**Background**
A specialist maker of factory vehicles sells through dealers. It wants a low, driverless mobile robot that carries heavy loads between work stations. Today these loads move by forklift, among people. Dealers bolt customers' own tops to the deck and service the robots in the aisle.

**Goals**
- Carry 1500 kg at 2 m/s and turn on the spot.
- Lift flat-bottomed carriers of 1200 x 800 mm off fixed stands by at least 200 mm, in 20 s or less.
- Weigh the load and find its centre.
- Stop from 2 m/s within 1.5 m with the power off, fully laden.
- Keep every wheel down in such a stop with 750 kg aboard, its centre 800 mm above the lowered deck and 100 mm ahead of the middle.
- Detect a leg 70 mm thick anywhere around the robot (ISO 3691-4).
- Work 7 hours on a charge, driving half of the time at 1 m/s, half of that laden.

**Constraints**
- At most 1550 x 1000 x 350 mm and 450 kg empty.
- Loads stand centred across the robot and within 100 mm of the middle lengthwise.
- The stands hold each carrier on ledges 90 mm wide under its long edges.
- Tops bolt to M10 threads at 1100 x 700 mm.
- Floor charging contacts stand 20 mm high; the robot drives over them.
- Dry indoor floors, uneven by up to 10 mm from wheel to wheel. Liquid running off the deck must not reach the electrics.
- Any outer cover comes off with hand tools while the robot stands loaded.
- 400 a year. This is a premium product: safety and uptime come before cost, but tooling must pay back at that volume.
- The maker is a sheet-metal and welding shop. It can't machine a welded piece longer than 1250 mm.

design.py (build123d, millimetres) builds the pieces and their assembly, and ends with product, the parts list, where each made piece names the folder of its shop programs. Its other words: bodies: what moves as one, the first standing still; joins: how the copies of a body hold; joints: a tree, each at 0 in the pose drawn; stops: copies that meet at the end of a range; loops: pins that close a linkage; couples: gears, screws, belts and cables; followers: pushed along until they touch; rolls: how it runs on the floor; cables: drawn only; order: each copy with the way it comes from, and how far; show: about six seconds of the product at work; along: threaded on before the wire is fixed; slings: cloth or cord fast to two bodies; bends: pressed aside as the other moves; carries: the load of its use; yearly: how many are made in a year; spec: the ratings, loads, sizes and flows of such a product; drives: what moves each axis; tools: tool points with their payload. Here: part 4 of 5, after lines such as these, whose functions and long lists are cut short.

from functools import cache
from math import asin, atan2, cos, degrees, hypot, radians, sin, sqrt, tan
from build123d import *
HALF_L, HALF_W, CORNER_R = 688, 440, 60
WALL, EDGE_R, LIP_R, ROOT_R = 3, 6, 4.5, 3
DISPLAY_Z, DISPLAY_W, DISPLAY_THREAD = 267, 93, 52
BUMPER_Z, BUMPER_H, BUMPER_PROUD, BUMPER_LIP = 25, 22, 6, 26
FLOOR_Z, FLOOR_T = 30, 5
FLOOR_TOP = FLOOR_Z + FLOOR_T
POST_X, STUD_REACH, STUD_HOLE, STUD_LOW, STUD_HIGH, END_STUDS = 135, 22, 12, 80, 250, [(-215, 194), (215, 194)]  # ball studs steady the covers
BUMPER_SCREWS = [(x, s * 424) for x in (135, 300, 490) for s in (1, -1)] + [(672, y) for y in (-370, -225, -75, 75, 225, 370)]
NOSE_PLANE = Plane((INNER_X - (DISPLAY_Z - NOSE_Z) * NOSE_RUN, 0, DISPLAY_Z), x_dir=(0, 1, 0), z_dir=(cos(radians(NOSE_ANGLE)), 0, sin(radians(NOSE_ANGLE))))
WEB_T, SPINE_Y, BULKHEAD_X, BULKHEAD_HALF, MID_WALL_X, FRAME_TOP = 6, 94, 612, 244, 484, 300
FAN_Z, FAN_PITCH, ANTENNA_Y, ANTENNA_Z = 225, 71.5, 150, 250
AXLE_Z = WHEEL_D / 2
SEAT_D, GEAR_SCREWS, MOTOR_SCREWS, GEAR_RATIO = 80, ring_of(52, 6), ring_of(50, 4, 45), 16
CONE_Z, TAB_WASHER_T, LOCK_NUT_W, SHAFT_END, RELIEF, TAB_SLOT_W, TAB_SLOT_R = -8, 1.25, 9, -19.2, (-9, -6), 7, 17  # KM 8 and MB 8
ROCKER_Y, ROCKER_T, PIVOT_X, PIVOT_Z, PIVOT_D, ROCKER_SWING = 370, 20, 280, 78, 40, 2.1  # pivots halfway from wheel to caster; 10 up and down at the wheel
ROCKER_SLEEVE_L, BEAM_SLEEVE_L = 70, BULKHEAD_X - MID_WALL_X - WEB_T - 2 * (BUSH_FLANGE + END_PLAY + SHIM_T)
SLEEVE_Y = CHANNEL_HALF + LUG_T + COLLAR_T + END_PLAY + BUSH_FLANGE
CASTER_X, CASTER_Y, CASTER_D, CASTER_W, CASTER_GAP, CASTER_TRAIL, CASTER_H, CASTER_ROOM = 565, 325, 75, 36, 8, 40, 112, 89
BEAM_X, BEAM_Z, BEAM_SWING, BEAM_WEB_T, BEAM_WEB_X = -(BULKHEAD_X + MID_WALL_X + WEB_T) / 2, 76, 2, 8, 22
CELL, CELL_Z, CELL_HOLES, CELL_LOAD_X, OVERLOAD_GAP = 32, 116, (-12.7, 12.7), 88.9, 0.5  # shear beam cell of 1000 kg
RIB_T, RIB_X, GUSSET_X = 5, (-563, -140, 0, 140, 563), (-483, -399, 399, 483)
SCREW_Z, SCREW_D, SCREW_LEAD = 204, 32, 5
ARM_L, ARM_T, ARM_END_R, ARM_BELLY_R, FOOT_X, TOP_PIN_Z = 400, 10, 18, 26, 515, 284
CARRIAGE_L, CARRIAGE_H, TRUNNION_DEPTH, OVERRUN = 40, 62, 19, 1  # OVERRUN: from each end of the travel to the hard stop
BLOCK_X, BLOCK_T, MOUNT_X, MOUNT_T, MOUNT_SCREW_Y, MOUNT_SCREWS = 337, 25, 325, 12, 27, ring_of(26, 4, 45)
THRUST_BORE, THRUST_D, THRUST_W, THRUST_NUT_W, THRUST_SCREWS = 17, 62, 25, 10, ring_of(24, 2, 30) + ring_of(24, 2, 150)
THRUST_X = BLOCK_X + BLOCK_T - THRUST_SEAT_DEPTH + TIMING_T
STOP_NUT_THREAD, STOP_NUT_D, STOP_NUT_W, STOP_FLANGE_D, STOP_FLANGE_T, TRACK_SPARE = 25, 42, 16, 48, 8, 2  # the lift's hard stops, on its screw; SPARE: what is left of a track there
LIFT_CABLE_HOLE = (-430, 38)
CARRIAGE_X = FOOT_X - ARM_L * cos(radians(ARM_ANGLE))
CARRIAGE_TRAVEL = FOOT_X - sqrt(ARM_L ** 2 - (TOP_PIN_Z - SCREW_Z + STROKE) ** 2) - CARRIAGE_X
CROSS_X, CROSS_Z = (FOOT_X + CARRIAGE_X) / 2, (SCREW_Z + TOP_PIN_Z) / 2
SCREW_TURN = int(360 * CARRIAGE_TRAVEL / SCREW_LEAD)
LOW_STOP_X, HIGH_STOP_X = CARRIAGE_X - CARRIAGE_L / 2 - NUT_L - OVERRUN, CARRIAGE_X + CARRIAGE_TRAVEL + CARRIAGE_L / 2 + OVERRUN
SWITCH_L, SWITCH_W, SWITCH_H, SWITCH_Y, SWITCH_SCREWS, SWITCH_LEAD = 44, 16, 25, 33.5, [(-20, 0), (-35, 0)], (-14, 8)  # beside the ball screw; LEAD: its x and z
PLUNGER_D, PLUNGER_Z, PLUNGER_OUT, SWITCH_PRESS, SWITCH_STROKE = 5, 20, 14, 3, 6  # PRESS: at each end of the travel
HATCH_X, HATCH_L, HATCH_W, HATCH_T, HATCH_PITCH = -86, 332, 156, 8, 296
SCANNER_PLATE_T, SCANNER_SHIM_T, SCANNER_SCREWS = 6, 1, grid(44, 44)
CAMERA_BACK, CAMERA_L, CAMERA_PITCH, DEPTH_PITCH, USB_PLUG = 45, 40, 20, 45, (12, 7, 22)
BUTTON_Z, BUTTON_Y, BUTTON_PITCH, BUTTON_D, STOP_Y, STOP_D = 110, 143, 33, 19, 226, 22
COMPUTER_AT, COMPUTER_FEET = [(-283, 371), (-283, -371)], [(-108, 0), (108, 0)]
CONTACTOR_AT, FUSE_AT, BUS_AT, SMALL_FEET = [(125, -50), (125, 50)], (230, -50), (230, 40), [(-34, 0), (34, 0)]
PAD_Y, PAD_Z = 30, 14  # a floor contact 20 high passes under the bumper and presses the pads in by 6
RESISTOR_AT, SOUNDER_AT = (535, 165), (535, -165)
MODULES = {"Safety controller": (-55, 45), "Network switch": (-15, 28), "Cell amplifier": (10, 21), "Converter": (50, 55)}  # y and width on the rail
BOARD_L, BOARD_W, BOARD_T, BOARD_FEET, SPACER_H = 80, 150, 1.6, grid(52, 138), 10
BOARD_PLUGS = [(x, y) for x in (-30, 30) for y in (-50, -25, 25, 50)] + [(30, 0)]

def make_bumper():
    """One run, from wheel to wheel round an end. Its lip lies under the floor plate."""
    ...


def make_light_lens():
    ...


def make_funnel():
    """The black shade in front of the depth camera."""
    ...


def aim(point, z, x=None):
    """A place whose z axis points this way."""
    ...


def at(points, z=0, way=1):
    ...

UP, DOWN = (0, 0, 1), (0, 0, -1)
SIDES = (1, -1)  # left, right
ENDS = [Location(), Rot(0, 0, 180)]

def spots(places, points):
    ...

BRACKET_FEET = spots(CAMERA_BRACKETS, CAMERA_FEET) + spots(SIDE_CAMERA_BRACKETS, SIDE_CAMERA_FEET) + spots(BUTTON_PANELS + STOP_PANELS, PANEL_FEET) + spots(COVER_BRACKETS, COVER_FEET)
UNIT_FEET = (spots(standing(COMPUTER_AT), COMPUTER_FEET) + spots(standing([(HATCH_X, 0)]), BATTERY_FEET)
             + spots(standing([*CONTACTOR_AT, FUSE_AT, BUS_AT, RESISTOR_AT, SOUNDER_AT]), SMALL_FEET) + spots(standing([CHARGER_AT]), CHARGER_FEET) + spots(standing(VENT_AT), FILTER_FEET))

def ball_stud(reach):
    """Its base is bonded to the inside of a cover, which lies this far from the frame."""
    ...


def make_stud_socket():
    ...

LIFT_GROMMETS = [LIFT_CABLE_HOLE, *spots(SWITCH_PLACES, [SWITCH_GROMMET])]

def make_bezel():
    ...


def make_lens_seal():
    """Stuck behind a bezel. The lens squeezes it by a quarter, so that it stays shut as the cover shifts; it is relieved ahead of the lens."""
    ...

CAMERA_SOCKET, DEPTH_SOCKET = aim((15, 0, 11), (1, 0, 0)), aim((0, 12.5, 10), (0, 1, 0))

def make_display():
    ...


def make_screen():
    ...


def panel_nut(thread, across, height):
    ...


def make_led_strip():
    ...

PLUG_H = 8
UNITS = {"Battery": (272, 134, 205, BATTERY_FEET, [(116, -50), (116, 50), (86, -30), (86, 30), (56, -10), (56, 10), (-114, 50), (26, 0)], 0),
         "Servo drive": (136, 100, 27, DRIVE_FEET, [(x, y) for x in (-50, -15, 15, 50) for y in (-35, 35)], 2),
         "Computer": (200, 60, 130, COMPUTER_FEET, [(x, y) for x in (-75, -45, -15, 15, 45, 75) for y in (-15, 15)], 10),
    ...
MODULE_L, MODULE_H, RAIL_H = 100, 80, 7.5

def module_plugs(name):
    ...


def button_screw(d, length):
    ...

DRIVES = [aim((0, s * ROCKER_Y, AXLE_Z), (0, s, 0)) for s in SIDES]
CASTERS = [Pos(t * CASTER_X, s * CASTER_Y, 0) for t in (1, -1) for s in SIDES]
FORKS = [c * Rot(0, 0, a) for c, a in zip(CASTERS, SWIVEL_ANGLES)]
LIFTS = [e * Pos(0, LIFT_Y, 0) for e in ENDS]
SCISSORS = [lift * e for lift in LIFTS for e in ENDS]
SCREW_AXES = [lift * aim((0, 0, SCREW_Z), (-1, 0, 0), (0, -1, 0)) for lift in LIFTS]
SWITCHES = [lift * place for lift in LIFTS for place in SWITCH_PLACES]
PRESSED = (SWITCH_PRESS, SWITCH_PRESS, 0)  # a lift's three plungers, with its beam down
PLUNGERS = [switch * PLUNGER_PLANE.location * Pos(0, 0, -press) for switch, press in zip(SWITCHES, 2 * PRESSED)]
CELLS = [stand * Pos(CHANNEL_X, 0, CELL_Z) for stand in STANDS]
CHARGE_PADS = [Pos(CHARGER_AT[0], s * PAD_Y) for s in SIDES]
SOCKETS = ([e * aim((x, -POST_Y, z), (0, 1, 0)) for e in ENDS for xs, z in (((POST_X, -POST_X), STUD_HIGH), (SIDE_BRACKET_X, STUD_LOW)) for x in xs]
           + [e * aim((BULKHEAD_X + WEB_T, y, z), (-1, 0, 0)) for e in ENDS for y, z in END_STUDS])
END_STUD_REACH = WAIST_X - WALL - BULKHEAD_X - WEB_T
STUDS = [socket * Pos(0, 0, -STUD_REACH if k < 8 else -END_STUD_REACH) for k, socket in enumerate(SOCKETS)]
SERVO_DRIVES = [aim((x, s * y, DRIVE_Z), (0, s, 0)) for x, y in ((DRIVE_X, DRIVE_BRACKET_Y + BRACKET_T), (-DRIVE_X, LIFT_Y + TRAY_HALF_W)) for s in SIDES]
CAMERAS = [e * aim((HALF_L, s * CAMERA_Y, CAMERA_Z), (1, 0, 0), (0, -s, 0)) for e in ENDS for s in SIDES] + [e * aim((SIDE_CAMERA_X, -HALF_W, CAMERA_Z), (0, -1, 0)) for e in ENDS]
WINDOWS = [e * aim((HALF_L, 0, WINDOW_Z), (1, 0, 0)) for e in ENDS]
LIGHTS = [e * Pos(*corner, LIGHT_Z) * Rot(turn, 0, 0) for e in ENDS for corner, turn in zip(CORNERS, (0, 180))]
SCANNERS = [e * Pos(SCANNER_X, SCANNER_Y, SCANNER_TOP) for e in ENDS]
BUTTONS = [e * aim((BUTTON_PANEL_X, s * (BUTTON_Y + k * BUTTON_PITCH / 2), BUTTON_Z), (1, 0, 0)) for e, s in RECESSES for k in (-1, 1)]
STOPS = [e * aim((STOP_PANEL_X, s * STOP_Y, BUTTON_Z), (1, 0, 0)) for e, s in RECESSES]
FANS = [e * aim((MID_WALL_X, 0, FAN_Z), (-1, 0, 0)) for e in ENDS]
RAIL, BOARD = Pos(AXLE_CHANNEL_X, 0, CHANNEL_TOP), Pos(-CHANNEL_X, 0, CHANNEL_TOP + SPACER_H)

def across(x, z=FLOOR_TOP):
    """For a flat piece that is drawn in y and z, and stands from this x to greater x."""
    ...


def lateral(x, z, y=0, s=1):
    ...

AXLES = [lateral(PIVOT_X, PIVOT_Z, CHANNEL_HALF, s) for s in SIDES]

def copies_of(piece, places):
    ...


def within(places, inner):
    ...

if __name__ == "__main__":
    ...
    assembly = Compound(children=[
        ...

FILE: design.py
        *copies_of(make_stud_socket(), SOCKETS),  # Stud socket
        *copies_of(ball_stud(STUD_REACH), STUDS[:8]),  # Ball stud
        *copies_of(ball_stud(END_STUD_REACH), STUDS[8:]),  # Short ball stud
        *copies_of(make_bezel(), CAMERAS),  # Bezel
        *copies_of(make_lens_seal(), CAMERAS),  # Lens seal
        *copies_of(make_funnel(), WINDOWS),  # Funnel
        *copies_of(make_light_lens(), LIGHTS),  # Light lens
        *copies_of(make_led_strip(), LIGHTS),  # LED strip
        NOSE_PLANE.location * make_display(),  # Display-1
        NOSE_PLANE.location * make_screen(),  # Screen-1
        NOSE_PLANE.location * Pos(0, 0, -WALL) * panel_nut(DISPLAY_THREAD, 64, 6),  # Display nut-1
        *copies_of(make_bumper(), ENDS),  # Bumper
        *copies_of(button_screw(5, 8), at(spots(ENDS, BUMPER_SCREWS), BUMPER_Z + 3, -1)),  # Bumper screw
    ])


# ---------------------------------------------------------------- The product
def one(name, k=0):
    return f"{name}-{k + 1}"


def some(name, count, block=0):
    """The copies of one limb: the block-th run of count."""
    return [one(name, block * count + k) for k in range(count)]


def made(material, finish, *names, **more):
    return {name: {"folder": name.lower().replace(" ", "_"), "material": material, "finish": finish, **more} for name in names}


def bought(what, finish, grams, material="aluminium 6061-T6", **more):
    return {"bought": what, "finish": finish, "grams": grams, "material": material, **more}


def tapped(points, d, pitch, z0, z1, male=False):
    return [{"male": male, "d": d, "pitch": pitch, "from": [x, y, z0], "to": [x, y, z1]} for x, y in points]


def barrel(d, pitch, length):
    return tapped([(0, 0)], d, pitch, 0, -length, True)


def nut_thread(d, pitch, height):
    return tapped([(0, 0)], d, pitch, 0, -height)


STEEL, FRAME_PAINT, DECK_GREY, DARK, WHITE, BLACK = "steel C45", "#3a3c40 paint", "#86888c paint", "#4b4c53 plastic", "#f1f0ee plastic", "black plastic"
GEAR = "planetary gearbox 16:1, size 90, 160 N m peak, with clamp hub"
MOTOR = "brushless servo motor 48 V 1.1 kW 3000 rpm with 24 V spring brake of 9 N m, rated for emergency stops, and safety encoder, IP65"
CASTER = "twin-wheel swivel castor 75 mm, crowned treads, offset 40, 600 kg, plate 100 x 85"
TAPER = "taper roller bearing 32008"
THRUST_BEARING = "flanged double-row thrust angular contact ball bearing 17 x 62 x 25, sealed, 19 kN, 31 kN static"
CELL_UNIT = "shear beam load cell 1000 kg, with rocker pin and load cup"
BALL_SCREW = "ball screw 32 x 5, right and left hand, with machined ends, stop flanges, keyway and two flanged nuts of 6 circuits, 31 kN, 80 kN static, with lubrication units"
LIFT_DRIVE = "servo gearmotor 48 V 400 W with spring brake of 2 N m, absolute encoder and planetary gearbox 32:1 with keyed hollow shaft 20, 70 N m peak"

LIMIT_SWITCH = "safety position switch IEC 60947-5-1, 1 NC + 1 NO, positive opening, with sprung end plunger and slotted holes, 24 V, trips at 1 of 6 travel"
SCANNER = "safety laser scanner 275 degrees, 24 V 4 W"
DISPLAY = "colour display 2.8 inch with keys, 24 V 2 W"
SOCKET = "charging socket 48 V 20 A with cap"
CHARGER = "sprung charging collector, 2 poles, 60 V 60 A, 11 of travel, 30 N a pad"
# Every screw that has no lock nut goes in with medium thread locker.
SCREWS = {"ISO7380 M6x12": ["Buffer screw"], "ISO10642 M12x30": ["Axle screw"], "ISO7380 M6x16": ["Keeper screw"], "ISO10642 M8x35": ["Caster screw"], "ISO7040 M8": ["Caster nut"],
          "ISO4762 M8x40": ["Gear screw"], "ISO4762 M6x20": ["Motor screw"], "ISO4762 M8x25": ["Nut screw"], "ISO4762 M6x40": ["Thrust screw"], "ISO4017 M12x50": ["Cell bolt"], "ISO4762 M10x40": ["Check screw"],
          "ISO10642 M6x12": ["Base screw"], "DIN6799 12": ["Foot clip"], "DIN6799 9": ["Clip"], "ISO4762 M5x20": ["Mount screw"], "ISO10642 M6x16": ["Block screw"],
          "ISO10642 M6x20": ["Deck screw"], "CLINCH M6": ["Deck nut"], "CLINCH M5": ["Hatch nut"], "ISO10642 M5x16": ["Hatch screw", "Plate screw"], "ISO4762 M5x8": ["Unit screw", "Drive screw"], "ISO4762 M3x6": ["Board screw"],
          "ISO4762 M4x35": ["Fan screw"], "ISO10642 M5x12": ["Scanner screw", "Shelf screw"], "ISO4762 M3x8": ["Camera screw", "Depth camera screw"], "ISO4762 M4x30": ["Switch screw"],
          "ISO7380 M5x12": ["Drive bracket screw"], "CLINCH M4": ["Lid nut"],
          "ISO7380 M5x8": ["Strip screw", "Rail screw", "Bumper screw"], "ISO7380 M4x10": ["Bracket screw", "Nose screw"], "ISO7380 M5x10": ["Post screw", "Side rail screw"]}

pieces = {
    **made("mild steel S235", FRAME_PAINT, "Floor plate", "Spine", "Mid wall", "Bulkhead", "Shelf", "Side rail", "Post", "Wheel guard", "Ballast bar", "Ballast block"),
    **made("structural steel S355", FRAME_PAINT, "Axle channel", "Cross channel", "Axle lug", "Cell pad", "Stop pin", "Rocker plate", "Rocker sleeve", "Caster carrier", "Right caster carrier", "Beam top", "Beam web", "Beam sleeve"),
    **made("structural steel S355", FRAME_PAINT, "Tray", "Tray end", "Load boss", "Deck rib", "Deck gusset", "Deck lug", "Lift base", "Cheek", "Bearing block"),
    **made("structural steel S355", "zinc steel", "Outer arm", "Inner arm", "Scanner plate"),
    **made("wear steel 450 HB", FRAME_PAINT, "Lower bar"),  # the rollers' tracks: a lean grade that is made to be welded, and is not pickled or plated
    **made("alloy steel 42CrMo4", "zinc steel", "Upper bar"),  # as sold, 30 HRC
    **made("mild steel S235", "zinc steel", "Axle cap", "Keeper", "Camera bracket", "Side camera bracket", "Cover bracket", "Drive bracket"),
    **made("mild steel S235", "#e6e8ea paint", "Button panel", "Stop panel", "Socket panel"),
    **made("steel DC01", "#4b4c53 paint", "Beam skirt"),
    **made("alloy steel 42CrMo4", "blackened steel", "Axle", "Beam pin", "Wheel shaft", "Cross pin", "Head pin", "Roller pin", "Foot pin", "Trunnion", "Roller"),
    **made(STEEL, "blackened steel", "Bearing housing", "Hub", "Carriage"),
    **made("aluminium 6061-T6", "aluminium", "Motor mount", "Bezel"),
    **made("aluminium 6063-T6", "#4b4c53 paint", "Beam nose"),
    **made("aluminium 6061-T6", "#8e9095 aluminium", "Wheel rim"),
    **made("aluminium 6061-T6", "#929396 paint", "Deck rim"),
    **made("aluminium 6061-T6", DECK_GREY, "Beam plate", "Hatch", "Front lid", "Rear lid", "Centre strip"),
    **made("TPU", "#96602a rubber", "Tread"),
    **made("ABS", WHITE, "Front cover", "Rear cover", "Side cover"),
    **made("ABS", DARK, "Nose", "Rear trim", "Side trim", "Lap strip", "Short lap strip", "Nose strip"),
    **made("ABS", BLACK, "Funnel"),
    **made("PC", "#b4f5a8 plastic", "Light lens"),
    **made("rubber EPDM", "black rubber", "Bumper"),
    **made("FR4", "green", "Light board"),
    **made("steel DC01", "blackened steel", "Timing shim"),
    **made("acetal (POM)", "white plastic", "Side spacer"),
    **{name: {"bought": what} for what, names in SCREWS.items() for name in names},
    **{name: {"bought": "ISO4762 M6x16", "finish": "zinc steel"} for name in ("Hub screw", "Wheel screw")},
    "Cover screw": {"bought": "ISO7380 M4x8", "finish": "zinc steel"},
    "Lid screw": {"bought": "ISO10642 M4x10", "finish": "zinc steel"},
    "Pivot bush": bought("wrapped flanged plain bush 40 x 44 x 26, PTFE lined", "bronze", 65, "phosphor bronze"),
    "Beam shim": bought("shim rings DIN 988 40 x 50, picked from 0.1 to 3 to suit the welded frame", "steel", 8, "steel DC01"),
    "Buffer": bought("rubber buffer 25 x 20, M6", "black rubber", 18, "rubber NR", threads=tapped([(0, 0)], 6, 1, 0, 9)),
    "Caster plate": bought(CASTER, "zinc steel", 650, STEEL),
    "Caster fork": bought(CASTER, "zinc steel", 900, STEEL),
    "Caster wheel": bought(CASTER, "#96602a plastic", 480, "cast iron"),
    "Bearing cup": bought(TAPER, "steel", 100, "bearing steel 100Cr6"),
    "Bearing cone": bought(TAPER, "steel", 170, "bearing steel 100Cr6"),
    "Bearing shim": bought("shim rings DIN 988 40 x 50, picked for 0.02 of preload", "steel", 27, "steel DC01"),
    "Lip seal": bought("radial shaft seal 50 x 68 x 7", "black rubber", 20, "rubber NBR"),
    "Tab washer": bought("tab washer MB 8", "steel", 12, "steel DC01"),
    "Lock nut": bought("shaft lock nut KM 8", "steel", 90, STEEL, threads=tapped([(0, 0)], 40, 1.5, CONE_Z - TAB_WASHER_T - LOCK_NUT_W, CONE_Z - TAB_WASHER_T)),
    "Gear case": bought(GEAR, "blackened steel", 2300, STEEL, threads=tapped(GEAR_SCREWS, 8, 1.25, -20, -32) + tapped(MOTOR_SCREWS, 6, 1, -120, -108)),
    "Gear carrier": bought(GEAR, "steel", 1400, STEEL),
    "Gear sun": bought(GEAR, "steel", 200, STEEL),
    "Motor seal": {"bought": "ORING 70x2"},
    "Motor stator": bought(MOTOR, "black paint", 2700),
    "Motor rotor": bought(MOTOR, "steel", 950, STEEL),
    "Motor brake": bought(MOTOR, "dark grey paint", 1200, STEEL),
    "Motor encoder": bought(MOTOR, "#c0281e plastic", 100, "PA6-GF30"),
    "Hub plug": bought("ribbed hole plug 26", BLACK, 3, "LDPE"),
    "Load cell": bought(CELL_UNIT, "stainless steel", 900, "stainless steel 420"),
    "Rocker pin": bought(CELL_UNIT, "stainless steel", 50, "stainless steel 420"),
    "Load cup": bought(CELL_UNIT, "stainless steel", 50, "stainless steel 420"),
    "Cell shim": bought("shim rings DIN 988 16 x 22, picked until the four cells bear alike", "steel", 2, "steel DC01"),
    "Check bush": bought("bonded rubber-metal bush 12 x 25 x 20, 2 kN radial", "steel", 30, "steel DC01"),
    "Check washer": bought("large washer ISO 7093 M10", "zinc steel", 12, "steel DC01"),
    "Trunnion clip": bought("E-clip DIN 6799 15", "blackened steel", 3, "spring steel"),
    "Arm bush": bought("wrapped plain bush 20 x 23 x 10, PTFE lined", "bronze", 8, "phosphor bronze"),
    "Roller bush": bought("wrapped plain bush 12 x 14 x 10, PTFE lined", "bronze", 3, "phosphor bronze"),
    "Screw bearing inner ring": bought(THRUST_BEARING, "steel", 90, "bearing steel 100Cr6"),
    "Screw bearing outer ring": bought(THRUST_BEARING, "steel", 360, "bearing steel 100Cr6"),
    "Thrust nut": bought("precision lock nut M17 x 1 with locking pins", "blackened steel", 28, STEEL, threads=tapped([(0, 0)], THRUST_BORE, 1, 0, THRUST_NUT_W)),
    "Ball screw": bought(BALL_SCREW, "steel", 4000, STEEL, threads=tapped([(0, 0)], THRUST_BORE, 1, 1 - THRUST_X - THRUST_W, -THRUST_X - THRUST_W - THRUST_NUT_W - 2, True)
                         + [thread for s in SIDES for thread in tapped([(0, 0)], STOP_NUT_THREAD, 1.5, s * HIGH_STOP_X, s * (HIGH_STOP_X + STOP_NUT_W + 2), True)]),
    "Stop collar": bought("precision lock nut M25 x 1.5 with locking pins, 100 kN static", "blackened steel", 105, STEEL, threads=tapped([(0, 0)], STOP_NUT_THREAD, 1.5, 0, STOP_NUT_W)),
    "Bar pin": bought("spring pin ISO 8752 6 x 16", "blackened steel", 2, "spring steel"),
    "Ball nut": bought(BALL_SCREW, "steel", 750, STEEL),
    "Key": bought("parallel key DIN 6885 A 6 x 6 x 36", "steel", 10, STEEL),
    "Lift gearbox": bought(LIFT_DRIVE, "aluminium", 900, threads=tapped(MOUNT_SCREWS, 5, 0.8, 0, 10)),
    "Lift output": bought(LIFT_DRIVE, "steel", 250, STEEL),
    "Lift motor": bought(LIFT_DRIVE, "black paint", 1700),
    "End switch": bought(LIMIT_SWITCH, "#e8a020 plastic", 35, "PBT-GF30"),
    "Switch plunger": bought(LIMIT_SWITCH, "white plastic", 1, "acetal (POM)"),
    "Grommet": bought("rubber grommet for a hole of 18", "black rubber", 3, "rubber EPDM"),
    **{f"{size} edge guard": bought("clip-on edge guard strip for 6 mm plate", "black rubber", grams, "rubber EPDM") for size, grams in (("Long", 11), ("Short", 7), ("Small", 6))},
    "Bellows": bought("pleated lift table bellows 1110 x 178, 290 open", "black fabric", 700, "fabric"),
    "Battery": bought("lithium-ion battery 48 V 40 Ah in a steel case, with protection board, thermistors, and fused, switched charge and auxiliary ports", "#27406e paint", 16000),
    "Servo drive": bought("servo drive 48 V 30 A, 80 A peak, in a closed case, with safe torque off, safe stop 1, brake output and encoder loop-through", "aluminium", 750),
    "Computer": bought("fanless industrial computer 24 V 35 W with inertial sensor and Wi-Fi", "dark grey paint", 2000),
    "Contactor": bought("DC contactor 150 A, coil 24 V, with mirror contact and precharge", BLACK, 430, "PA6-GF30"),
    "Main fuse": bought("fuse 100 A 80 V in its holder", "#c0281e plastic", 120, "PA6-GF30"),
    "Busbar block": bought("fused distribution block, 2 poles, 160 A, with fuses of 40, 40, 15, 15 and 25 A", "#5a7ab0 plastic", 300, "PA6-GF30"),
    "Braking resistor": bought("braking resistor 1.2 ohm 200 W, 2.6 kW for 2 s, with chopper and thermal cut-out", "aluminium", 350),
    "Sounder": bought("warning sounder 24 V 1 W", BLACK, 80, "ABS"),
    "Charge block": bought(CHARGER, BLACK, 400, "PA6-GF30"),
    "Charge pad": bought(CHARGER, "copper", 55, "copper"),
    "DIN rail": bought("DIN rail 35 x 7.5", "zinc steel", 60, "steel DC01"),
    "Safety controller": bought("safety controller 24 V 5 W with speed monitor for two encoders, pulse-tested safe inputs, and rail clip", "yellow plastic", 300, "PC"),
    "Network switch": bought("Ethernet switch, 6 ports, 24 V 3 W, with rail clip", "#5a7ab0 plastic", 220, "PC"),
    "Cell amplifier": bought("load cell amplifier, 4 channels, 24 V 2 W, with rail clip", "grey plastic", 130, "PC"),
    "Converter": bought("fused DC converter 48 V to 24 V 10 A with rail clip", "aluminium", 600),
    "Spacer": bought("hexagon spacer M3 x 10, male and female", "brass", 2, "brass C360", threads=barrel(3, 0.5, 5) + tapped([(0, 0)], 3, 0.5, SPACER_H, SPACER_H - 7)),
    "Fan": bought("fan 80 x 25, 24 V 2 W", BLACK, 85, "PBT-GF30"),
    "Fan guard": bought("wire finger guard 80", "chrome", 15, "steel DC01"),
    "Air filter": bought("air filter cassette 140 x 88, class G3", "grey plastic", 45, "PP"),
    "Ball stud": bought("ball stud 8 on a bonding base", "zinc steel", 12, "steel DC01"),
    "Short ball stud": bought("short ball stud 8 on a bonding base", "zinc steel", 9, "steel DC01"),
    "Lens seal": bought("self-adhesive soft foam lens gasket 21 x 44 x 15", "black rubber", 2, "foam"),
    "Deck seal": bought("self-adhesive EPDM lip seal 7 x 5, 10 N a metre, from the reel", "black rubber", 50, "rubber EPDM"),
    "Strip seal": bought("self-adhesive closed-cell foam strip 4 x 3, from the reel", "black rubber", 2, "foam"),
    "Scanner shim": bought("shim rings DIN 988 5 x 10, picked from 0.5 to 2 to level the scan plane", "steel", 0.5, "steel DC01"),
    "Stud socket": bought("rubber socket for a ball stud 8, hole 12, 20 N", "black rubber", 2, "rubber EPDM"),
    "Antenna": bought("adhesive dual-band Wi-Fi antenna", BLACK, 25, "ABS"),
    "Scanner case": bought(SCANNER, "#e0b010 paint", 450, threads=tapped(SCANNER_SCREWS, 5, 0.8, 0, -9)),
    "Scanner head": bought(SCANNER, BLACK, 300, "PC"),
    "Camera": bought("global shutter camera with wide lens, USB-C socket at its side, 5 V 1 W", "#181c26 plastic", 50, threads=tapped([(s * CAMERA_PITCH / 2, 0) for s in SIDES], 3, 0.5, 0, 7)),
    "Depth camera": bought("stereo depth camera, 5 V 3 W", "#6a6c74 paint", 75, threads=tapped([(s * DEPTH_PITCH / 2, 0) for s in SIDES], 3, 0.5, 0, 7)),
    "Button": bought("lit push button 19 mm, 24 V", "stainless steel", 20, "stainless steel 304", threads=barrel(BUTTON_D, 1, 18)),
    "Selector": bought("on-off selector switch 19 mm, 24 V", BLACK, 25, "PA6-GF30", threads=barrel(BUTTON_D, 1, 18)),
    "Button nut": bought("panel nut M19 x 1", "brass", 4, "brass C360", threads=nut_thread(BUTTON_D, 1, 3)),
    "Stop button": bought("emergency stop button 22 mm, 2 NC contacts", "#c8141e plastic", 45, "PA6-GF30", threads=barrel(STOP_D, 1, 14)),
    "Charge socket": bought(SOCKET, "aluminium", 50, threads=barrel(STOP_D, 1, 14)),
    "Socket cap": bought(SOCKET, "#eaa820 plastic", 10, "PA6"),
    "Stop nut": bought("panel nut M22 x 1", "brass", 6, "brass C360", threads=nut_thread(STOP_D, 1, 4)),
    "LED strip": bought("flexible colour LED strip 24 V 2 W", "#40e060 plastic", 5, "PET"),
    "Display": bought(DISPLAY, "#1e1a1e plastic", 150, "PC", threads=barrel(DISPLAY_THREAD, 1.5, 20)),
    "Screen": bought(DISPLAY, "#6d7378 plastic", 10, "glass"),
    "Display nut": bought("panel nut M52 x 1.5", BLACK, 10, "PA6-GF30", threads=nut_thread(DISPLAY_THREAD, 1.5, 6)),
}
bodies, joints, joins, loops, couples, stops, drives, slings, followers, bends, order = {"frame": []}, [], [], [], [], [], [], [], [], [], []


def join(how, first, *others):
    joins.extend([first, other, how] for other in others)


def joint(name, on, copies, place, kind="hinge", **more):
    """A body, and its joint along the z axis of this place."""
    bodies[name] = copies
    joints.append({"name": name, "type": kind, "on": on, "moves": name, **line_of(place), **more})


def line_of(place):
    return {"at": list(place.position), "axis": list(place.z_axis.direction)}


def put(copies, way=UP, travel=60, **more):
    return {"put": [copies] if isinstance(copies, str) else copies, "from": [round(v, 4) for v in way], "travel": travel, **more}


def put_along(copies, *moves):
    return {"put": copies, "path": [[round(v, 4) for v in move] for move in moves]}


def out(place, way=1):
    return place.z_axis.direction * way


def group(name, *steps):
    order.append({"group": name, "steps": list(steps)})
    return "@" + name


# The frame is MAG welded in a jig. Each axle sits in one lug, so no bores have to be brought in line.
CHANNELS = ["Axle channel-1", "Cross channel-1"]
for k in range(2):
    join("weld", CHANNELS[k], "Floor plate-1")
    join("weld", one("Axle lug", k), "Floor plate-1", "Axle channel-1", one("Stop pin", k))
    join("weld", one("Cell pad", k), "Floor plate-1", "Cross channel-1")
    join("weld", one("Side rail", k), *some("Shelf", 2))
    join("weld", one("Spine", k), "Floor plate-1", *CHANNELS, *some("Mid wall", 2), *some("Bulkhead", 2))
    join("weld", one("Bulkhead", k), "Floor plate-1", one("Shelf", k))
join("weld", "Floor plate-1", *some("Mid wall", 2), "Ballast bar-1", *some("Ballast block", 2))
order += [put("Floor plate-1"), put(["Ballast bar-1", *some("Ballast block", 2)], travel=90), put(CHANNELS, travel=90), put(some("Cell pad", 2) + some("Axle lug", 2), travel=140), *[put(one("Stop pin", k), out(AXLES[k])) for k in range(2)],
          put(some("Spine", 2), travel=280), put(some("Mid wall", 2), travel=280), put(some("Bulkhead", 2), travel=280), put(some("Shelf", 2)), put(some("Side rail", 2)), put(some("Buffer", 4)), put(some("Buffer screw", 4), DOWN)]
for size, wall in (("Long", "Spine"), ("Short", "Spine"), ("Small", "Mid wall")):
    for k in range(2):
        join("clamp", one(wall, k), *some(f"{size} edge guard", 2, k))
    order.append(put(some(f"{size} edge guard", 4), in_place="opened"))  # cut from the reel and pushed on round the edge; drawn as a closed ring


def fit_caster(k):
    nuts = some("Caster nut", 4, k)
    return [put([one("Caster plate", k), one("Caster fork", k), *some("Caster wheel", 2, k)], DOWN, 140), put(nuts[::2], (0, -1, 0), 20), put(nuts[1::2], (0, 1, 0), 20), put(some("Caster screw", 4, k))]


# Rockers, each with its wheel drive and a front caster. A flat floor holds them still; they swing on a bump.
for k, (side, s) in enumerate(zip(("left", "right"), SIDES)):
    outward, inward = (0, s, 0), (0, -s, 0)
    def own(*names):
        return [one(name, k) for name in names]
    plate, sleeve, housing, wheel_shaft = own("Rocker plate", "Rocker sleeve", "Bearing housing", "Wheel shaft")
    carrier = ("Caster carrier-1", "Right caster carrier-1")[k]
    cups, cones, bushes = some("Bearing cup", 2, k), some("Bearing cone", 2, k), some("Pivot bush", 2, k)
    joint(f"{side} rocker", "frame", [plate, sleeve, carrier, housing, *cups, *bushes, *own("Lip seal", "Gear case", "Motor seal", "Motor stator", "Motor brake", "Motor encoder", "Caster plate"),
                                      *some("Gear screw", 6, k), *some("Motor screw", 4, k), *some("Caster screw", 4, k), *some("Caster nut", 4, k)], lateral(PIVOT_X, PIVOT_Z, s * (SLEEVE_Y + ROCKER_SLEEVE_L / 2)), range=[-ROCKER_SWING, ROCKER_SWING], holds_by="load")  # the floor under wheel and caster sets it
    joint(f"{side} wheel", f"{side} rocker", [wheel_shaft, *cones, *own("Bearing shim", "Tab washer", "Lock nut", "Gear carrier", "Hub", "Hub plug", "Wheel rim", "Tread"), *some("Hub screw", 10, k), *some("Wheel screw", 8, k)], lateral(0, AXLE_Z, s * (ROCKER_Y + 14)))
    joint(f"{side} rotor", f"{side} rocker", own("Motor rotor", "Gear sun"), lateral(0, AXLE_Z, s * (ROCKER_Y - 170)))
    couples.append({"follows": f"{side} rotor", "drive": f"{side} wheel", "ratio": GEAR_RATIO, "between": own("Gear sun", "Gear carrier"), "unit": True})
    drives.append({"joint": f"{side} wheel", "by": own("Motor stator", "Motor rotor"), "rated": 53, "peak": 150, "speed": 1125, "brake": True})
    stops += [{"joint": f"{side} rocker", "at": way * ROCKER_SWING, "between": [plate, one("Stop pin", k)]} for way in SIDES]
    bends += [[buffer, plate] for buffer in some("Buffer", 2, k)]
    join("weld", plate, sleeve, carrier)
    join("press", sleeve, *bushes)
    join("press", housing, *cups, one("Lip seal", k))
    join("press", wheel_shaft, cones[1], one("Hub plug", k))
    join("clamp", *own("Gear sun", "Motor rotor"))
    join("overmould", *own("Tread", "Wheel rim"))
    spindle = group(f"{side} spindle", put(housing), put([cups[1], cones[1]], outward), put(own("Lip seal"), outward), put(wheel_shaft, outward, 100), put(own("Bearing shim"), inward),
                    put([cups[0], cones[0]], inward), put(own("Tab washer"), inward), put(own("Lock nut"), inward))
    wheel = group(f"{side} tyre", put(own("Wheel rim")), put(own("Tread"), in_place="poured"))
    rocker = group(f"{side} rocker", put(plate), put(sleeve, inward, 90), put(carrier, (1, 0, 0), 90), put(bushes[0], outward), put(bushes[1], inward), put(spindle, outward),
                   put(own("Gear case", "Gear carrier", "Gear sun"), inward), put(some("Gear screw", 6, k), outward), put(own("Motor seal"), inward),
                   put(own("Motor stator", "Motor rotor", "Motor brake", "Motor encoder"), inward), put(some("Motor screw", 4, k), inward),
                   put(own("Hub"), outward), put(some("Hub screw", 10, k), outward), put(own("Hub plug"), outward), put(wheel, outward, 80), put(some("Wheel screw", 8, k), outward))
    order += [put(one("Axle", k), outward), put(one("Axle cap", 2 * k), inward, 12), put(one("Axle screw", 2 * k), inward),
              put(rocker, outward, 360), put(one("Axle cap", 2 * k + 1), outward, 12), put(one("Axle screw", 2 * k + 1), outward)]

# The rear beam, and the casters' own joints
joint("rear beam", "frame", ["Beam top-1", "Beam sleeve-1", *some("Beam web", 2), *some("Pivot bush", 2, 2), *some("Caster plate", 2, 1), *some("Caster screw", 8, 1), *some("Caster nut", 8, 1)], across(BEAM_X, BEAM_Z),
      range=[-BEAM_SWING, BEAM_SWING], holds_by="load")  # the floor under its casters sets it
stops += [{"joint": "rear beam", "at": way * BEAM_SWING, "between": ["Beam top-1", spine]} for way, spine in zip(SIDES, some("Spine", 2))]
bends += [[buffer, "Beam web-1"] for buffer in some("Buffer", 2, 2)]
for web in some("Beam web", 2):
    join("weld", web, "Beam top-1", "Beam sleeve-1")
join("press", "Beam sleeve-1", *some("Pivot bush", 2, 2))
beam = group("rear beam", put("Beam sleeve-1"), put("Beam web-1", (1, 0, 0)), put("Beam web-2", (-1, 0, 0)), put("Beam top-1"), put("Pivot bush-5", (1, 0, 0)), put("Pivot bush-6", (-1, 0, 0)))
beam_pin = group("beam pin", put("Beam pin-1"), put("Keeper-1", (-1, 0, 0)), put("Axle screw-5", (-1, 0, 0)))
order += [put(beam, (0, 1, 0), 820), put(some("Beam shim", 2), (0, 1, 0), 480), put(beam_pin, (-1, 0, 0), 150), put(some("Keeper screw", 2), (-1, 0, 0)), put(some("Buffer", 2, 2), (1, 0, 0), 40), put(some("Buffer screw", 2, 2), DOWN)]
wheels = [["left wheel", "Tread-1"], ["right wheel", "Tread-2"]]
for k, (corner, carrier) in enumerate((("front left", "left rocker"), ("front right", "right rocker"), ("rear left", "rear beam"), ("rear right", "rear beam"))):
    joint(f"{corner} swivel", carrier, [one("Caster fork", k)], CASTERS[k] * Pos(0, 0, 90))
    for j, s in enumerate(SIDES):
        name = f"{corner} caster wheel {j + 1}"
        joint(name, f"{corner} swivel", [one("Caster wheel", 2 * k + j)], FORKS[k] * lateral(-CASTER_TRAIL, CASTER_D / 2, s * (CASTER_W + CASTER_GAP) / 2))
        wheels.append([name, one("Caster wheel", 2 * k + j)])
    order += fit_caster(k)

# Electrics, sensors and controls go on the open frame
join("clamp", "DIN rail-1", *[one(name) for name in MODULES])
rail = group("rail", put("DIN rail-1"), *[put(one(name), (0, 1, 0), 200) for name in MODULES])
order.append(put(some("Air filter", 2), travel=280))
for k, end in enumerate(ENDS):
    join("glue", one("Antenna", k), one("Bulkhead", k))
    order += [put(one("Fan", k), out(FANS[k]), 30), put(one("Fan guard", k), out(FANS[k]), 10), put(some("Fan screw", 4, k), out(FANS[k]), 38), put(one("Antenna", k), out(FANS[k], -1))]
order += [*[put(one("Computer", k), out(AXLES[k]), 120) for k in range(2)],
          put(["Battery-1", *some("Contactor", 2), "Main fuse-1", "Busbar block-1", "Braking resistor-1", "Sounder-1"], travel=280),
          put(["Charge block-1", *some("Charge pad", 2)], travel=280), put(some("Unit screw", len(UNIT_FEET))), put(rail, travel=220), put(some("Rail screw", 2)),
          put(some("Spacer", 4)), put("Light board-1", travel=200), put(some("Board screw", 4)), put(some("Load cell", 4) + some("Rocker pin", 4) + some("Load cup", 4), travel=80), put(some("Cell bolt", 8)), put(some("Cell shim", 4)),
          put(some("Drive bracket", 2), travel=200), put(some("Drive bracket screw", 4))]
for k, place in enumerate(CHARGE_PADS):
    joint(f"charge pad {k + 1}", "frame", [one("Charge pad", k)], place * Pos(0, 0, FLOOR_Z), "slide", range=[0, BUMPER_Z - PAD_Z])
order += [put(some("Cover bracket", 2, k), out(CAMERAS[4 + k])) for k in range(2)]
for k, end in enumerate(ENDS):
    ahead, right = out(WINDOWS[k]), out(CAMERAS[4 + k])
    scanner = group(f"scanner {k + 1}", put(one("Scanner plate", k)), put([one("Scanner case", k), one("Scanner head", k)], DOWN), put(some("Scanner screw", 4, k)), put(some("Scanner shim", 3, k)))
    cameras = group(f"cameras {k + 1}", put(one("Camera bracket", k)), put([*some("Camera", 2, k), one("Depth camera", k)], ahead), put(some("Camera screw", 4, k) + some("Depth camera screw", 2, k), -ahead))
    camera = group(f"side camera {k + 1}", put(one("Side camera bracket", k)), put(one("Camera", 4 + k), right), put(some("Camera screw", 2, 4 + k), -right))
    order += [put(scanner, ahead, 130), put(some("Shelf screw", 3, k)), put(cameras, ahead, 80), put(camera, right, 80)]
controls = [*some("Button", 3), "Selector-1", "Button-4", "Button-5"]
for k, (panel, *big) in enumerate((["Stop panel-1", "Stop button-1"], ["Socket panel-1", "Charge socket-1", "Socket cap-1"], ["Stop panel-2", "Stop button-2"])):
    ahead = out(STOPS[k])
    order.append(put(group(f"stop panel {k + 1}", put(panel), put(big, ahead), put(one("Stop nut", k), -ahead)), ahead, 80))
    order.append(put(group(f"button panel {k + 1}", put(one("Button panel", k)), put(controls[2 * k:2 * k + 2], ahead), put(some("Button nut", 2, k), -ahead)), ahead, 80))
for k in range(2):
    join("weld", one("Wheel guard", k), *some("Post", 2, k))
    house = group(f"wheel house {k + 1}", put(some("Post", 2, k)), put(one("Wheel guard", k), out(SOCKETS[4 * k])))
    order += [put(house, out(SOCKETS[4 * k], -1), 90), put(some("Side rail screw", 2, k), out(SOCKETS[4 * k], -1))]
order += [put(some("Bracket screw", len(BRACKET_FEET)), DOWN), put(some("Post screw", 8), DOWN)]
holders = [*some("Post", 2), *some("Cover bracket", 2), *some("Post", 2, 1), *some("Cover bracket", 2, 1), *["Bulkhead-1"] * 2, *["Bulkhead-2"] * 2]
for k, (holder, place, stud) in enumerate(zip(holders, SOCKETS, some("Ball stud", 8) + some("Short ball stud", 4))):
    join("press", holder, one("Stud socket", k))
    join("snap", stud, one("Stud socket", k))
    order.append(put(one("Stud socket", k), out(place, -1), 15))

# The weighed deck is one weldment: two trays, tied by the end walls, with ribs under the flanges. Its feet stand on rocker pins 30 inside the rim's threads,
# and four rubber bushes take braking and cornering. It is 5 or more clear of the frame above and below.
for k in range(2):
    join("weld", one("Tray", k), *some("Tray end", 2), one("Load boss", k), one("Load boss", 2 + k), *some("Deck rib", len(RIB_X), k), *some("Deck gusset", len(GUSSET_X), k))
    join("weld", one("Tray end", k), *some("Deck lug", 2, k))
    join("press", one("Tray", k), *some("Deck nut", 2, k))
for k, pair in enumerate((1, 2, 0, 3)):
    join("weld", one("Load boss", k), *some("Deck gusset", 2, pair))
    join("press", one("Load boss", k), one("Check bush", k))
deck = [put(some("Tray", 2)), *[put(one("Tray end", k), out(WINDOWS[k])) for k in range(2)], put(some("Deck lug", 4)), put(some("Load boss", 4), DOWN),
        *[put(some("Deck rib", len(RIB_X), k) + some("Deck gusset", len(GUSSET_X), k), out(AXLES[k]), 80) for k in range(2)], put(some("Deck nut", 4), DOWN, 10), put(some("Check bush", 4), DOWN, 30)]

# The lifts are built on the bench. The screw draws both carriages outward; each inner arm's head then rises plumb above the outer arm's foot.
# Timing: with the thrust screws out and a centred load on the beam, the ball screw floats to where both scissors bear alike. The gap behind the bearing is then
# measured and filled with the shim pack, to 0.03, which leaves 1.5 kN on the bearing.
# At each hard stop a nut or carriage jams on the screw itself, on a face of 40 across: 60 N m makes 21 kN there, 36 with the rotor's spin, against the nut's 80;
# trunnions, tracks and thrust bearing see none of it. The stop collars are tightened to 100 N m and locked.
# A beam is guided sideways at its head pins, by spacers between the inner arms and the upper bars, 25 from the pins that key those bars to the plate:
# 2.2 kN from nudging a pallet makes 2 MPa on a spacer.
# The end switches are set from above, against the fitted nuts and carriage. Each trips 2 before the end of travel, with the beam within 10 of its place, and is 3 past that at the hard stop.
for k, side in enumerate(("left", "right")):
    screw, to_motor, base, block = f"{side} lift screw", out(SCREW_AXES[k]), one("Lift base", k), one("Bearing block", k)
    joint(screw, "frame", [one(piece, k) for piece in ("Ball screw", "Key", "Lift output", "Screw bearing inner ring", "Thrust nut")] + some("Stop collar", 2, k), SCREW_AXES[k], range=[0, SCREW_TURN])
    drives.append({"joint": screw, "by": [one("Lift motor", k), one("Lift output", k)], "rated": 38, "peak": 60, "speed": 560, "brake": True})
    join("weld", base, *some("Lower bar", 2, k), *some("Cheek", 4, k), block)
    join("weld", block, *some("Lower bar", 2, k))
    join("glue", one("Bellows", k), base)  # both cuffs hold by self-adhesive hook-and-loop tape, and pull off for service
    slings.append([one("Bellows", k), "frame", f"{side} beam"])
    for e, (end, cam) in enumerate((("first lower", one("Ball nut", 2 * k)), ("second lower", one("Ball nut", 2 * k + 1)), ("upper", one("Carriage", 2 * k)))):
        plunger = one("Switch plunger", 3 * k + e)
        joint(f"{side} {end} end switch", "frame", [plunger], PLUNGERS[3 * k + e], "slide", range=[PRESSED[e] - SWITCH_STROKE, PRESSED[e]])
        followers.append({"joint": f"{side} {end} end switch", "between": [plunger, cam], "toward": 1})
    on_screw, on_base, on_top, on_skirt = [], [], [], []
    for e in range(2):
        n = 2 * k + e
        place, name = SCISSORS[n], f"{side} {('front', 'rear')[(k + e) % 2]}"
        outer, inner, trunnions, bushes, rollers, clips = some("Outer arm", 2, n), some("Inner arm", 2, n), some("Trunnion", 2, n), some("Arm bush", 6, n), some("Roller", 6, n), some("Clip", 6, n)
        liners, foot_pins, foot_clips = some("Roller bush", 6, n), some("Foot pin", 2, n), some("Foot clip", 2, n)
        cross, head, roller_pin, carriage = (one(piece, n) for piece in ("Cross pin", "Head pin", "Roller pin", "Carriage"))
        keep_clips, to_end, ways = some("Trunnion clip", 2, n), out(place * across(0)), [out(place * lateral(0, 0, 0, s)) for s in SIDES]
        joint(f"{name} carriage", "frame", [carriage, one("Ball nut", n), *some("Nut screw", 4, n), *trunnions, *keep_clips, *rollers[:2], *liners[:2], *clips[:2]], place * across(CARRIAGE_X, SCREW_Z), "slide",
              range=[-OVERRUN, CARRIAGE_TRAVEL + OVERRUN])
        joint(f"{name} outer arms", "frame", [*outer, cross, roller_pin, *bushes[:2], *rollers[2:4], *liners[2:4], *clips[2:4]], place * lateral(FOOT_X, SCREW_Z))
        joint(f"{name} inner arms", f"{name} outer arms", [*inner, head, *some("Side spacer", 2, n), *bushes[2:], *rollers[4:], *liners[4:], *clips[4:]], place * lateral(CROSS_X, CROSS_Z))
        if e == 0:
            joint(f"{side} beam", f"{name} inner arms", [*some("Upper bar", 2, k), *some("Bar pin", 4, k), one("Beam skirt", k), one("Beam plate", k), *some("Plate screw", 4, k), *some("Beam nose", 2, k), *some("Nose screw", 4, k)],
                  place * lateral(FOOT_X, TOP_PIN_Z))
        else:
            loops.append({"between": [f"{side} beam", f"{name} inner arms"], **line_of(place * lateral(FOOT_X, TOP_PIN_Z))})
        loops.append({"between": [f"{name} inner arms", f"{name} carriage"], **line_of(place * lateral(CARRIAGE_X, SCREW_Z))})
        loops.append({"between": [f"{side} beam", f"{name} outer arms"], "type": "slot", "along": list(to_end), **line_of(place * lateral(CARRIAGE_X, TOP_PIN_Z))})
        couples.append({"follows": f"{name} carriage", "drive": screw, "ratio": SCREW_LEAD / 360, "between": [one("Ball nut", n), one("Ball screw", k)], "unit": True})
        stops += [{"joint": f"{name} carriage", "at": -OVERRUN, "between": [one("Ball nut", n), one("Ball screw", k)]},
                  {"joint": f"{name} carriage", "at": CARRIAGE_TRAVEL + OVERRUN, "between": [carriage, one("Stop collar", n)]}]
        join("press", carriage, *trunnions)
        arms, lined = [], []
        for j, (roller, liner) in enumerate(zip(rollers, liners)):
            join("press", roller, liner)
            lined.append(group(f"{name} roller {j + 1}", put(roller), put(liner, ways[j % 2], 15)))
        for j in range(2):
            join("press", outer[j], bushes[j], cross, roller_pin)
            join("press", inner[j], bushes[2 + j], bushes[4 + j], head)
            join("press", foot_pins[j], one("Lower bar", 2 * k + (j + e) % 2))
            join("snap", keep_clips[j], trunnions[j])
            arms += [group(f"{name} inner arm {j + 1}", put(inner[j]), put([bushes[2 + j], bushes[4 + j]], ways[j])), group(f"{name} outer arm {j + 1}", put(outer[j]), put(bushes[j], ways[j]))]
            on_base += [put(foot_pins[j], ways[j]), put(foot_clips[j], travel=20), put(trunnions[j], ways[j]), put_along([keep_clips[j]], (0, 0, 36), ways[j] * 50), put(lined[j], ways[j]), put(clips[j], travel=20)]
            on_top += [put(lined[2 + j], ways[j]), put(lined[4 + j], ways[j]), put(clips[2 + j::2], travel=20)]
        scissor = group(f"{name} scissor", put(arms[0]), put([cross, head], ways[1], 90), put(arms[2], ways[1]), put(arms[1], ways[0]), put(roller_pin, ways[1], 90), put(arms[3], ways[1]),
                        *[put(one("Side spacer", 2 * n + j), ways[j], 30) for j in range(2)])
        on_base.insert(0, put(scissor, travel=140))
        on_screw += [put(carriage, to_end, 320), *[put_along(some("Nut screw", 2, 2 * n + j), -to_end * 30, (0, 0, 40 * s)) for j, s in enumerate(SIDES)], put(one("Stop collar", n), to_end, 140)]
        on_skirt += [put(one("Beam nose", n), to_end), put(some("Nose screw", 2, n), -to_end)]
    gearmotor = group(f"{side} lift drive", put(one("Motor mount", k)), put([one(piece, k) for piece in ("Lift gearbox", "Lift motor", "Lift output")], to_motor), put(some("Mount screw", 4, k), -to_motor))
    spindle = group(f"{side} lift screw", put([one("Ball screw", k), *some("Ball nut", 2, k)]), *on_screw, put([one("Screw bearing inner ring", k), one("Screw bearing outer ring", k)], -to_motor),
                    put(one("Thrust nut", k), -to_motor), put(one("Key", k), SCREW_AXES[k].x_axis.direction, 15), put(gearmotor, to_motor))
    skirt = group(f"{side} skirt", put(one("Beam skirt", k)), *on_skirt)
    for j in range(2):
        join("press", one("Upper bar", 2 * k + j), *some("Bar pin", 4, k)[1 - j::2])
    lift = group(f"{side} lift", put(base), put(some("Cheek", 4, k)), put(some("Lower bar", 2, k)), put(block), put(spindle, travel=90), put(some("Block screw", 2, k), DOWN),
                 *[put([one("End switch", n), one("Switch plunger", n)], travel=70) for n in range(3 * k, 3 * k + 3)], put(some("Switch screw", 6, k)),
                 *on_base, *[put(one("Upper bar", 2 * k + j), out(LIFTS[k] * lateral(0, 0, 0, s))) for j, s in enumerate(SIDES)], *on_top, put(some("Bar pin", 4, k)),
                 put(one("Timing shim", k), travel=140), put(some("Thrust screw", 4, k), -to_motor))
    deck += [put(lift, travel=160), put(some("Base screw", 8, k), travel=150), put(some("Grommet", len(LIFT_GROMMETS), k), DOWN),
             put(one("Bellows", k), travel=160), put(skirt, travel=120), put(one("Beam plate", k)), put(some("Plate screw", 4, k))]
deck = group("deck", *deck)
order += [put(deck, travel=180), *[put_along([one("Check washer", k)], (0, 0, 3), (0, 130 * s, 0)) for k, s in enumerate(SIDES * 2)], put(some("Check screw", 4), travel=160)]
for k, place in enumerate(SERVO_DRIVES):  # from the side, with the deck on, as in service
    order += [put(one("Servo drive", k), out(place), 150), put(some("Drive screw", 2, k), out(place), 150)]

strip = group("strip", put("Centre strip-1"), put(some("Hatch nut", 2) + some("Lid nut", 8), DOWN), *[put(one("Strip seal", k), out(AXLES[k])) for k in range(2)])
rim = group("rim", put("Deck rim-1"), put("Deck seal-1", DOWN))
order += [put(strip), put(some("Strip screw", 4)), put(rim), put(some("Deck screw", 8)), put(some("Bumper", 2), DOWN), put(some("Bumper screw", 2 * len(BUMPER_SCREWS)), DOWN)]
join("press", "Centre strip-1", *some("Hatch nut", 2), *some("Lid nut", 8))
join("glue", "Centre strip-1", *some("Strip seal", 2))
join("glue", "Deck rim-1", "Deck seal-1")
for k, (cover, trim) in enumerate((("Front cover-1", "Nose-1"), ("Rear cover-1", "Rear trim-1"))):
    ahead, right, side_cover = out(WINDOWS[k]), out(CAMERAS[4 + k]), one("Side cover", k)
    studs, side_studs, lights = some("Short ball stud", 2, k), some("Ball stud", 4, k), []
    laps, short_lap, side_laps = (some("Nose strip", 3), some("Lap strip", 2, 3))[k], one("Short lap strip", k), some("Lap strip", 3, k)
    join("glue", cover, trim, *laps, short_lap, *studs, *some("Bezel", 2, k), *some("Lens seal", 2, k), one("Funnel", k), *some("Light lens", 2, k))
    join("glue", trim, *laps, short_lap)
    join("glue", side_cover, one("Side trim", k), *side_laps, *side_studs, one("Bezel", 4 + k), one("Lens seal", 4 + k))
    join("glue", one("Side trim", k), *side_laps)
    for j, way in enumerate((ahead + right, ahead - right)):
        join("glue", one("Light lens", 2 * k + j), one("LED strip", 2 * k + j))
        lights += [put(one("Light lens", 2 * k + j), way.normalized()), put(one("LED strip", 2 * k + j), -way.normalized(), 30)]
    if k == 0:
        trim = group("nose", put(trim), put(["Display-1", "Screen-1"], NOSE_PLANE.z_dir), put("Display nut-1", -NOSE_PLANE.z_dir, 25))
    end = group(f"end cover {k + 1}", put(cover), put(studs, -ahead), put([*some("Bezel", 2, k), one("Funnel", k)], ahead), put(some("Lens seal", 2, k), -ahead), *lights,
                put([*laps, short_lap], travel=100), put(trim, travel=100))
    flank = group(f"side cover {k + 1}", put(side_cover), put(side_studs, -right), put(one("Bezel", 4 + k), right), put(one("Lens seal", 4 + k), -right), put(side_laps), put(one("Side trim", k)))
    order += [put(flank, right, 120), put(some("Cover screw", 2, k), right), put(end, ahead, 220), put(some("Cover screw", 2, 2) if k == 0 else "Cover screw-7", ahead)]
order += [put(["Hatch-1", "Front lid-1", "Rear lid-1"]), put(some("Hatch screw", 2) + some("Lid screw", 8))]


# ---------------------------------------------------------------- Cables
# They are tied to the frame every 150; the ties and the plugs' hoods are left out
def plugs(name, where):
    return [Pos(*where, FLOOR_TOP + UNITS[name][2] + PLUG_H) * Pos(*p) for p in UNITS[name][4]]


def rail_plugs(name):
    return [RAIL * Pos(x, MODULES[name][0] + y, RAIL_H + MODULE_H + PLUG_H) for x, y in module_plugs(name)]


BATTERY, FUSE, BUS, RESISTOR, SOUNDER = (plugs(*unit) for unit in (("Battery", (HATCH_X, 0)), ("Main fuse", FUSE_AT), ("Busbar block", BUS_AT), ("Braking resistor", RESISTOR_AT), ("Sounder", SOUNDER_AT)))
FIRST_CONTACTOR, SECOND_CONTACTOR = (plugs("Contactor", where) for where in CONTACTOR_AT)
LEFT_WHEEL_DRIVE, RIGHT_WHEEL_DRIVE, LEFT_LIFT_DRIVE, RIGHT_LIFT_DRIVE = (within([place], at(UNITS["Servo drive"][4], UNITS["Servo drive"][2] + PLUG_H)) for place in SERVO_DRIVES)
PILOT, VISION = (plugs("Computer", where) for where in COMPUTER_AT)
SAFETY, SWITCH, AMPLIFIER, CONVERTER = (rail_plugs(name) for name in MODULES)
LIGHT_BOARD = within([BOARD], at(BOARD_PLUGS, BOARD_T))
COLLECTOR = within(CHARGE_PADS, [Pos(0, 0, FLOOR_TOP + 25 + PLUG_H)])
MOTOR_PLUGS, BRAKE_PLUGS, ENCODER_PLUGS = (within(DRIVES, [aim((x, 0, z), (1, 0, 0))]) for x, z in ((58, -200), (52, -233), (52, -258.5)))
LIFT_PLUGS = within(LIFTS, at([LIFT_CABLE_HOLE], SCREW_Z + 2, -1))
END_SWITCH_LEADS = within(SWITCHES, [aim((SWITCH_LEAD[0], SWITCH_W / 2, SWITCH_LEAD[1]), (0, 1, 0))])
CELL_GLANDS = within(CELLS, [aim((-35, 0, CELL / 2), (-1, 0, 0))])
SCANNER_PLUGS = within(SCANNERS, [aim((-34, -52, -24), (0, -1, 0))])
CAMERA_PLUGS = [place * Pos(0, 0, -CAMERA_BACK) * socket * Pos(0, 0, USB_PLUG[2]) for places, socket in ((CAMERAS, CAMERA_SOCKET), (WINDOWS, DEPTH_SOCKET)) for place in places]
BUTTON_PLUGS, STOP_PLUGS = within(BUTTONS, [aim((0, 7.5, -22), (0, 1, 0))]), within(STOPS, [aim((0, 9, -18), (0, 1, 0))])
STRIP_LEADS = within(LIGHTS, [aim((CORNER_R - WALL - 2, 3, 0), (-1, 0, 0))])
FAN_LEADS = [e * aim((MID_WALL_X - 14, 0, FAN_Z - 40), DOWN) for e in ENDS]
ANTENNA_LEADS = [e * aim((BULKHEAD_X + 2, -ANTENNA_Y, ANTENNA_Z), (-1, 0, 0)) for e in ENDS]
DISPLAY_PLUG = NOSE_PLANE.location * aim((0, 0, -20), DOWN)


def lead(d, colour, start, end, way, rocker=None):
    """A cable from plug to plug. way: its straight runs in turn, each to a coordinate, or (a bare letter) to the
    end plug's; "out" runs straight out of the first plug. From a rocker, it hangs free to the end of its first bend."""
    corners, radius = [start.position], 3.3 * d
    for run in way.split():
        if run.startswith("out"):
            corners.append(corners[-1] + out(start) * float(run[3:]))
        else:
            point, axis = list(corners[-1]), "xyz".index(run[0])
            point[axis] = float(run[1:]) if run[1:] else list(end.position)[axis]
            corners.append(Vector(*point))
    ways = [(b - a).normalized() for a, b in zip(corners, corners[1:])]
    stations = [(corners[0], ways[0])]
    for corner, a, b in zip(corners[1:], ways, ways[1:]):
        reach = radius * tan(radians(a.get_angle(b) / 2))
        stations += [(p, w) for p, w in ((corner - a * reach, a), (corner + b * reach, b)) if (p - stations[-1][0]).length > 3 and (p - corners[-1]).length > 3]
    stations.append((corners[-1], ways[-1]))
    if rocker:
        del stations[1]
    return {"d": d, "finish": colour + " rubber", "through": [[rocker if rocker and k == 0 else "frame", list(p), list(w)] for k, (p, w) in enumerate(stations)]}


# Rails: 48 V, 100 A, 16 mm2: battery, main fuse, two contactors in series, fused busbar. From there, each on its fuse, the wheel drives (26 A, 80 A for 3 s; 4 mm2,
#        as are their motors' phases), the lift drives (10 A, 16 A peak; 1.5 mm2) and the braking resistor (47 A for 2 s; 2.5 mm2).
#        48 V, 60 A (10 mm2) and 20 A (2.5 mm2): the floor collector and the front socket, into the battery's charge port, which is dead until a charger answers.
#        24 V, 10 A: the converter, on the battery's fused auxiliary port; from there the safety controller, switch, cell amplifier, both computers and the light board.
#        5 V, 3 A: the vision computer's USB ports, for the six cameras and the two depth cameras.
# Each wheel motor has its drive, with one cable each for the phases, the 24 V brake and the encoder; each lift motor has its drive and one hybrid cable for all three.
# The upper end switches go to their lift's drive, the load cells to the amplifier, the antennas, display and start buttons to the pilot computer, the on-off selector to the battery.
# The safety controller feeds and reads both scanners, reads both stop buttons (two channels), the reset and brake release buttons, and drives both contactors' coils.
# Both wheel drives loop their safety encoders through to it: it limits the speed, and switches the scanners' fields by speed and direction. Each lift's two lower
# end switches are its two channels for "beam down", on pulse-tested inputs; unless all four say so it allows 0.5 m/s only, and two that disagree stop the robot.
# Its yellow cable runs from drive to drive with 24 V, safe torque off and the bus: a stop brakes by motor, cuts the torque, drops the brakes and opens the contactors.
# The light board switches the four LED strips, both fans and the sounder. The fans stir the middle bay, whose air comes in through the two filters;
# the drives, the computers and the resistor are closed units, and give their heat to the steel that they are screwed to.
# The leads to the weighed deck hang in loose loops, and are plugged into the lift drives from the side once the deck is on.
cables = [
    # wheel motors, their brakes and encoders
    lead(9.5, "orange", MOTOR_PLUGS[0], LEFT_WHEEL_DRIVE[1], "x120 y305 z y375 x y", "left rocker"),
    lead(4, "black", BRAKE_PLUGS[0], LEFT_WHEEL_DRIVE[0], "x110 z150 y300 z y355 x y", "left rocker"),
    lead(5, "green", ENCODER_PLUGS[0], LEFT_WHEEL_DRIVE[2], "x95 z155 y365 z x y", "left rocker"),
    lead(9.5, "orange", MOTOR_PLUGS[1], RIGHT_WHEEL_DRIVE[0], "x120 y-305 z y-375 x y", "right rocker"),
    lead(4, "black", BRAKE_PLUGS[1], RIGHT_WHEEL_DRIVE[1], "x95 z150 y-355 x135 z x y", "right rocker"),
    lead(5, "green", ENCODER_PLUGS[1], RIGHT_WHEEL_DRIVE[3], "x130 y-310 z y-365 x y", "right rocker"),
    # lift motors
    lead(9, "orange", LIFT_PLUGS[0], LEFT_LIFT_DRIVE[0], "z125 x-490 y370 z x y"),
    lead(9, "orange", LIFT_PLUGS[1], RIGHT_LIFT_DRIVE[7], "z125 x55 y-305 z y-365 x y"),
    # 48 V
    lead(8, "red", BATTERY[0], FUSE[1], "z290 x z"),
    lead(8, "red", FUSE[0], FIRST_CONTACTOR[1], "z135 x z"),
    lead(8, "red", FIRST_CONTACTOR[0], SECOND_CONTACTOR[0], "z135 y z"),
    lead(8, "red", SECOND_CONTACTOR[1], BUS[2], "z135 x z"),
    lead(8, "black", BATTERY[1], BUS[6], "z290 x z"),
    lead(9.5, "black", BUS[3], LEFT_WHEEL_DRIVE[3], "z115 y140 x105 y310 z y390 x y"),
    lead(9.5, "black", BUS[0], RIGHT_WHEEL_DRIVE[2], "z145 y-105 x105 y-310 z260 y-380 x z y"),
    lead(7, "black", BUS[7], LEFT_LIFT_DRIVE[6], "z135 y125 x55 y310 z y360 x y"),
    lead(7, "black", BUS[1], RIGHT_LIFT_DRIVE[5], "z110 x60 y-80 x-175 y-365 z x y"),
    lead(7.5, "black", RESISTOR[0], BUS[5], "z145 x195 y x z"),
    lead(7, "red", COLLECTOR[1], BATTERY[2], "z100 y50 x475 z290 y x z"),
    lead(7, "black", COLLECTOR[0], BATTERY[3], "z95 y120 z145 x235 y z290 x z"),
    lead(7.5, "black", STOP_PLUGS[1], BATTERY[5], "z145 y275 x550 y110 x245 y60 z290 x y z"),
    lead(5, "black", BATTERY[4], CONVERTER[2], "z270 x10 y90 x z220 y z"),
    # end switches and load cells
    lead(3, "yellow", END_SWITCH_LEADS[0], SAFETY[15], "out12.5 z135 x260 y z220 x z"),
    lead(3, "yellow", END_SWITCH_LEADS[1], SAFETY[14], "out12.5 z145 x-125 y85 z210 x270 y x z"),
    lead(3, "grey", END_SWITCH_LEADS[2], LEFT_LIFT_DRIVE[7], "out12.5 z145 x65 y345 z x y"),
    lead(3, "yellow", END_SWITCH_LEADS[3], SAFETY[17], "out12.5 z145 x-125 y-80 z210 x410 y x z"),
    lead(3, "yellow", END_SWITCH_LEADS[4], SAFETY[16], "out12.5 z135 x250 y z225 x z"),
    lead(3, "grey", END_SWITCH_LEADS[5], RIGHT_LIFT_DRIVE[6], "out12.5 z145 x-170 y-345 z x y"),
    lead(4, "grey", CELL_GLANDS[0], AMPLIFIER[3], "x280 y115 x420 y-20 z220 x390 y x z"),
    lead(4, "grey", CELL_GLANDS[1], AMPLIFIER[0], "x195 z100 y-35 z215 x y z"),
    lead(4, "grey", CELL_GLANDS[2], AMPLIFIER[1], "x-240 y80 z160 x275 y40 z250 x z220 y z"),
    lead(4, "grey", CELL_GLANDS[3], AMPLIFIER[4], "x-240 y-85 z160 x250 z250 x y-50 z220 y z"),
    # cameras and antennas
    lead(3, "blue", CAMERA_PLUGS[6], VISION[9], "z160 y-380 x130 z200 y x z"),
    lead(3, "blue", CAMERA_PLUGS[7], VISION[1], "z160 x-630 y x-410 z195 x z"),
    lead(3, "blue", CAMERA_PLUGS[0], VISION[8], "y5 z165 y x130 z250 x z"),
    lead(3, "blue", CAMERA_PLUGS[1], VISION[7], "y-15 z115 y-110 x65 y-300 z205 y x z"),
    lead(3, "blue", CAMERA_PLUGS[2], VISION[3], "y-15 z165 y-300 z145 x z185 y z"),
    lead(3, "blue", CAMERA_PLUGS[3], VISION[5], "y15 z165 x-625 y x-420 z215 x z"),
    lead(3, "blue", CAMERA_PLUGS[4], VISION[6], "x455 z210 y-350 x y z"),

    lead(3, "blue", CAMERA_PLUGS[5], VISION[0], "x-455 z205 y360 x-590 y-328 x-530 y-362 x y z"),
    lead(3, "black", ANTENNA_LEADS[0], PILOT[8], "x585 z205 y x z"),
    lead(3, "black", ANTENNA_LEADS[1], PILOT[0], "x-595 y z195 x z"),
    # stop circuit
    lead(4, "yellow", STOP_PLUGS[0], SAFETY[11], "z165 y-70 x520 z215 x y z"),
    lead(4, "yellow", STOP_PLUGS[2], SAFETY[7], "z160 y75 x-500 z230 x y z"),
    lead(5, "yellow", SCANNER_PLUGS[0], SAFETY[8], "y z185 x530 z225 x z"),
    lead(5, "yellow", SCANNER_PLUGS[1], SAFETY[4], "y x-630 z225 x-585 z185 x-235 z245 x z"),
    lead(3, "grey", BUTTON_PLUGS[1], SAFETY[10], "z140 x450 y z160 x410 z210 x z"),
    lead(3, "grey", BUTTON_PLUGS[2], SAFETY[9], "z135 y150 x425 y z215 x z"),
    lead(3, "grey", BUTTON_PLUGS[5], SAFETY[6], "z140 x-440 y85 z215 y-90 x y z"),
    lead(4, "yellow", FIRST_CONTACTOR[2], SAFETY[0], "z135 y x245 z215 x z"),
    lead(4, "yellow", SECOND_CONTACTOR[2], SAFETY[3], "z130 x255 y z230 x z"),
    lead(5, "green", LEFT_WHEEL_DRIVE[5], SAFETY[13], "y360 z150 x160 y z240 x z"),
    lead(5, "green", RIGHT_WHEEL_DRIVE[4], SAFETY[12], "y-360 z145 x295 y-175 x410 y-30 z235 y x z"),
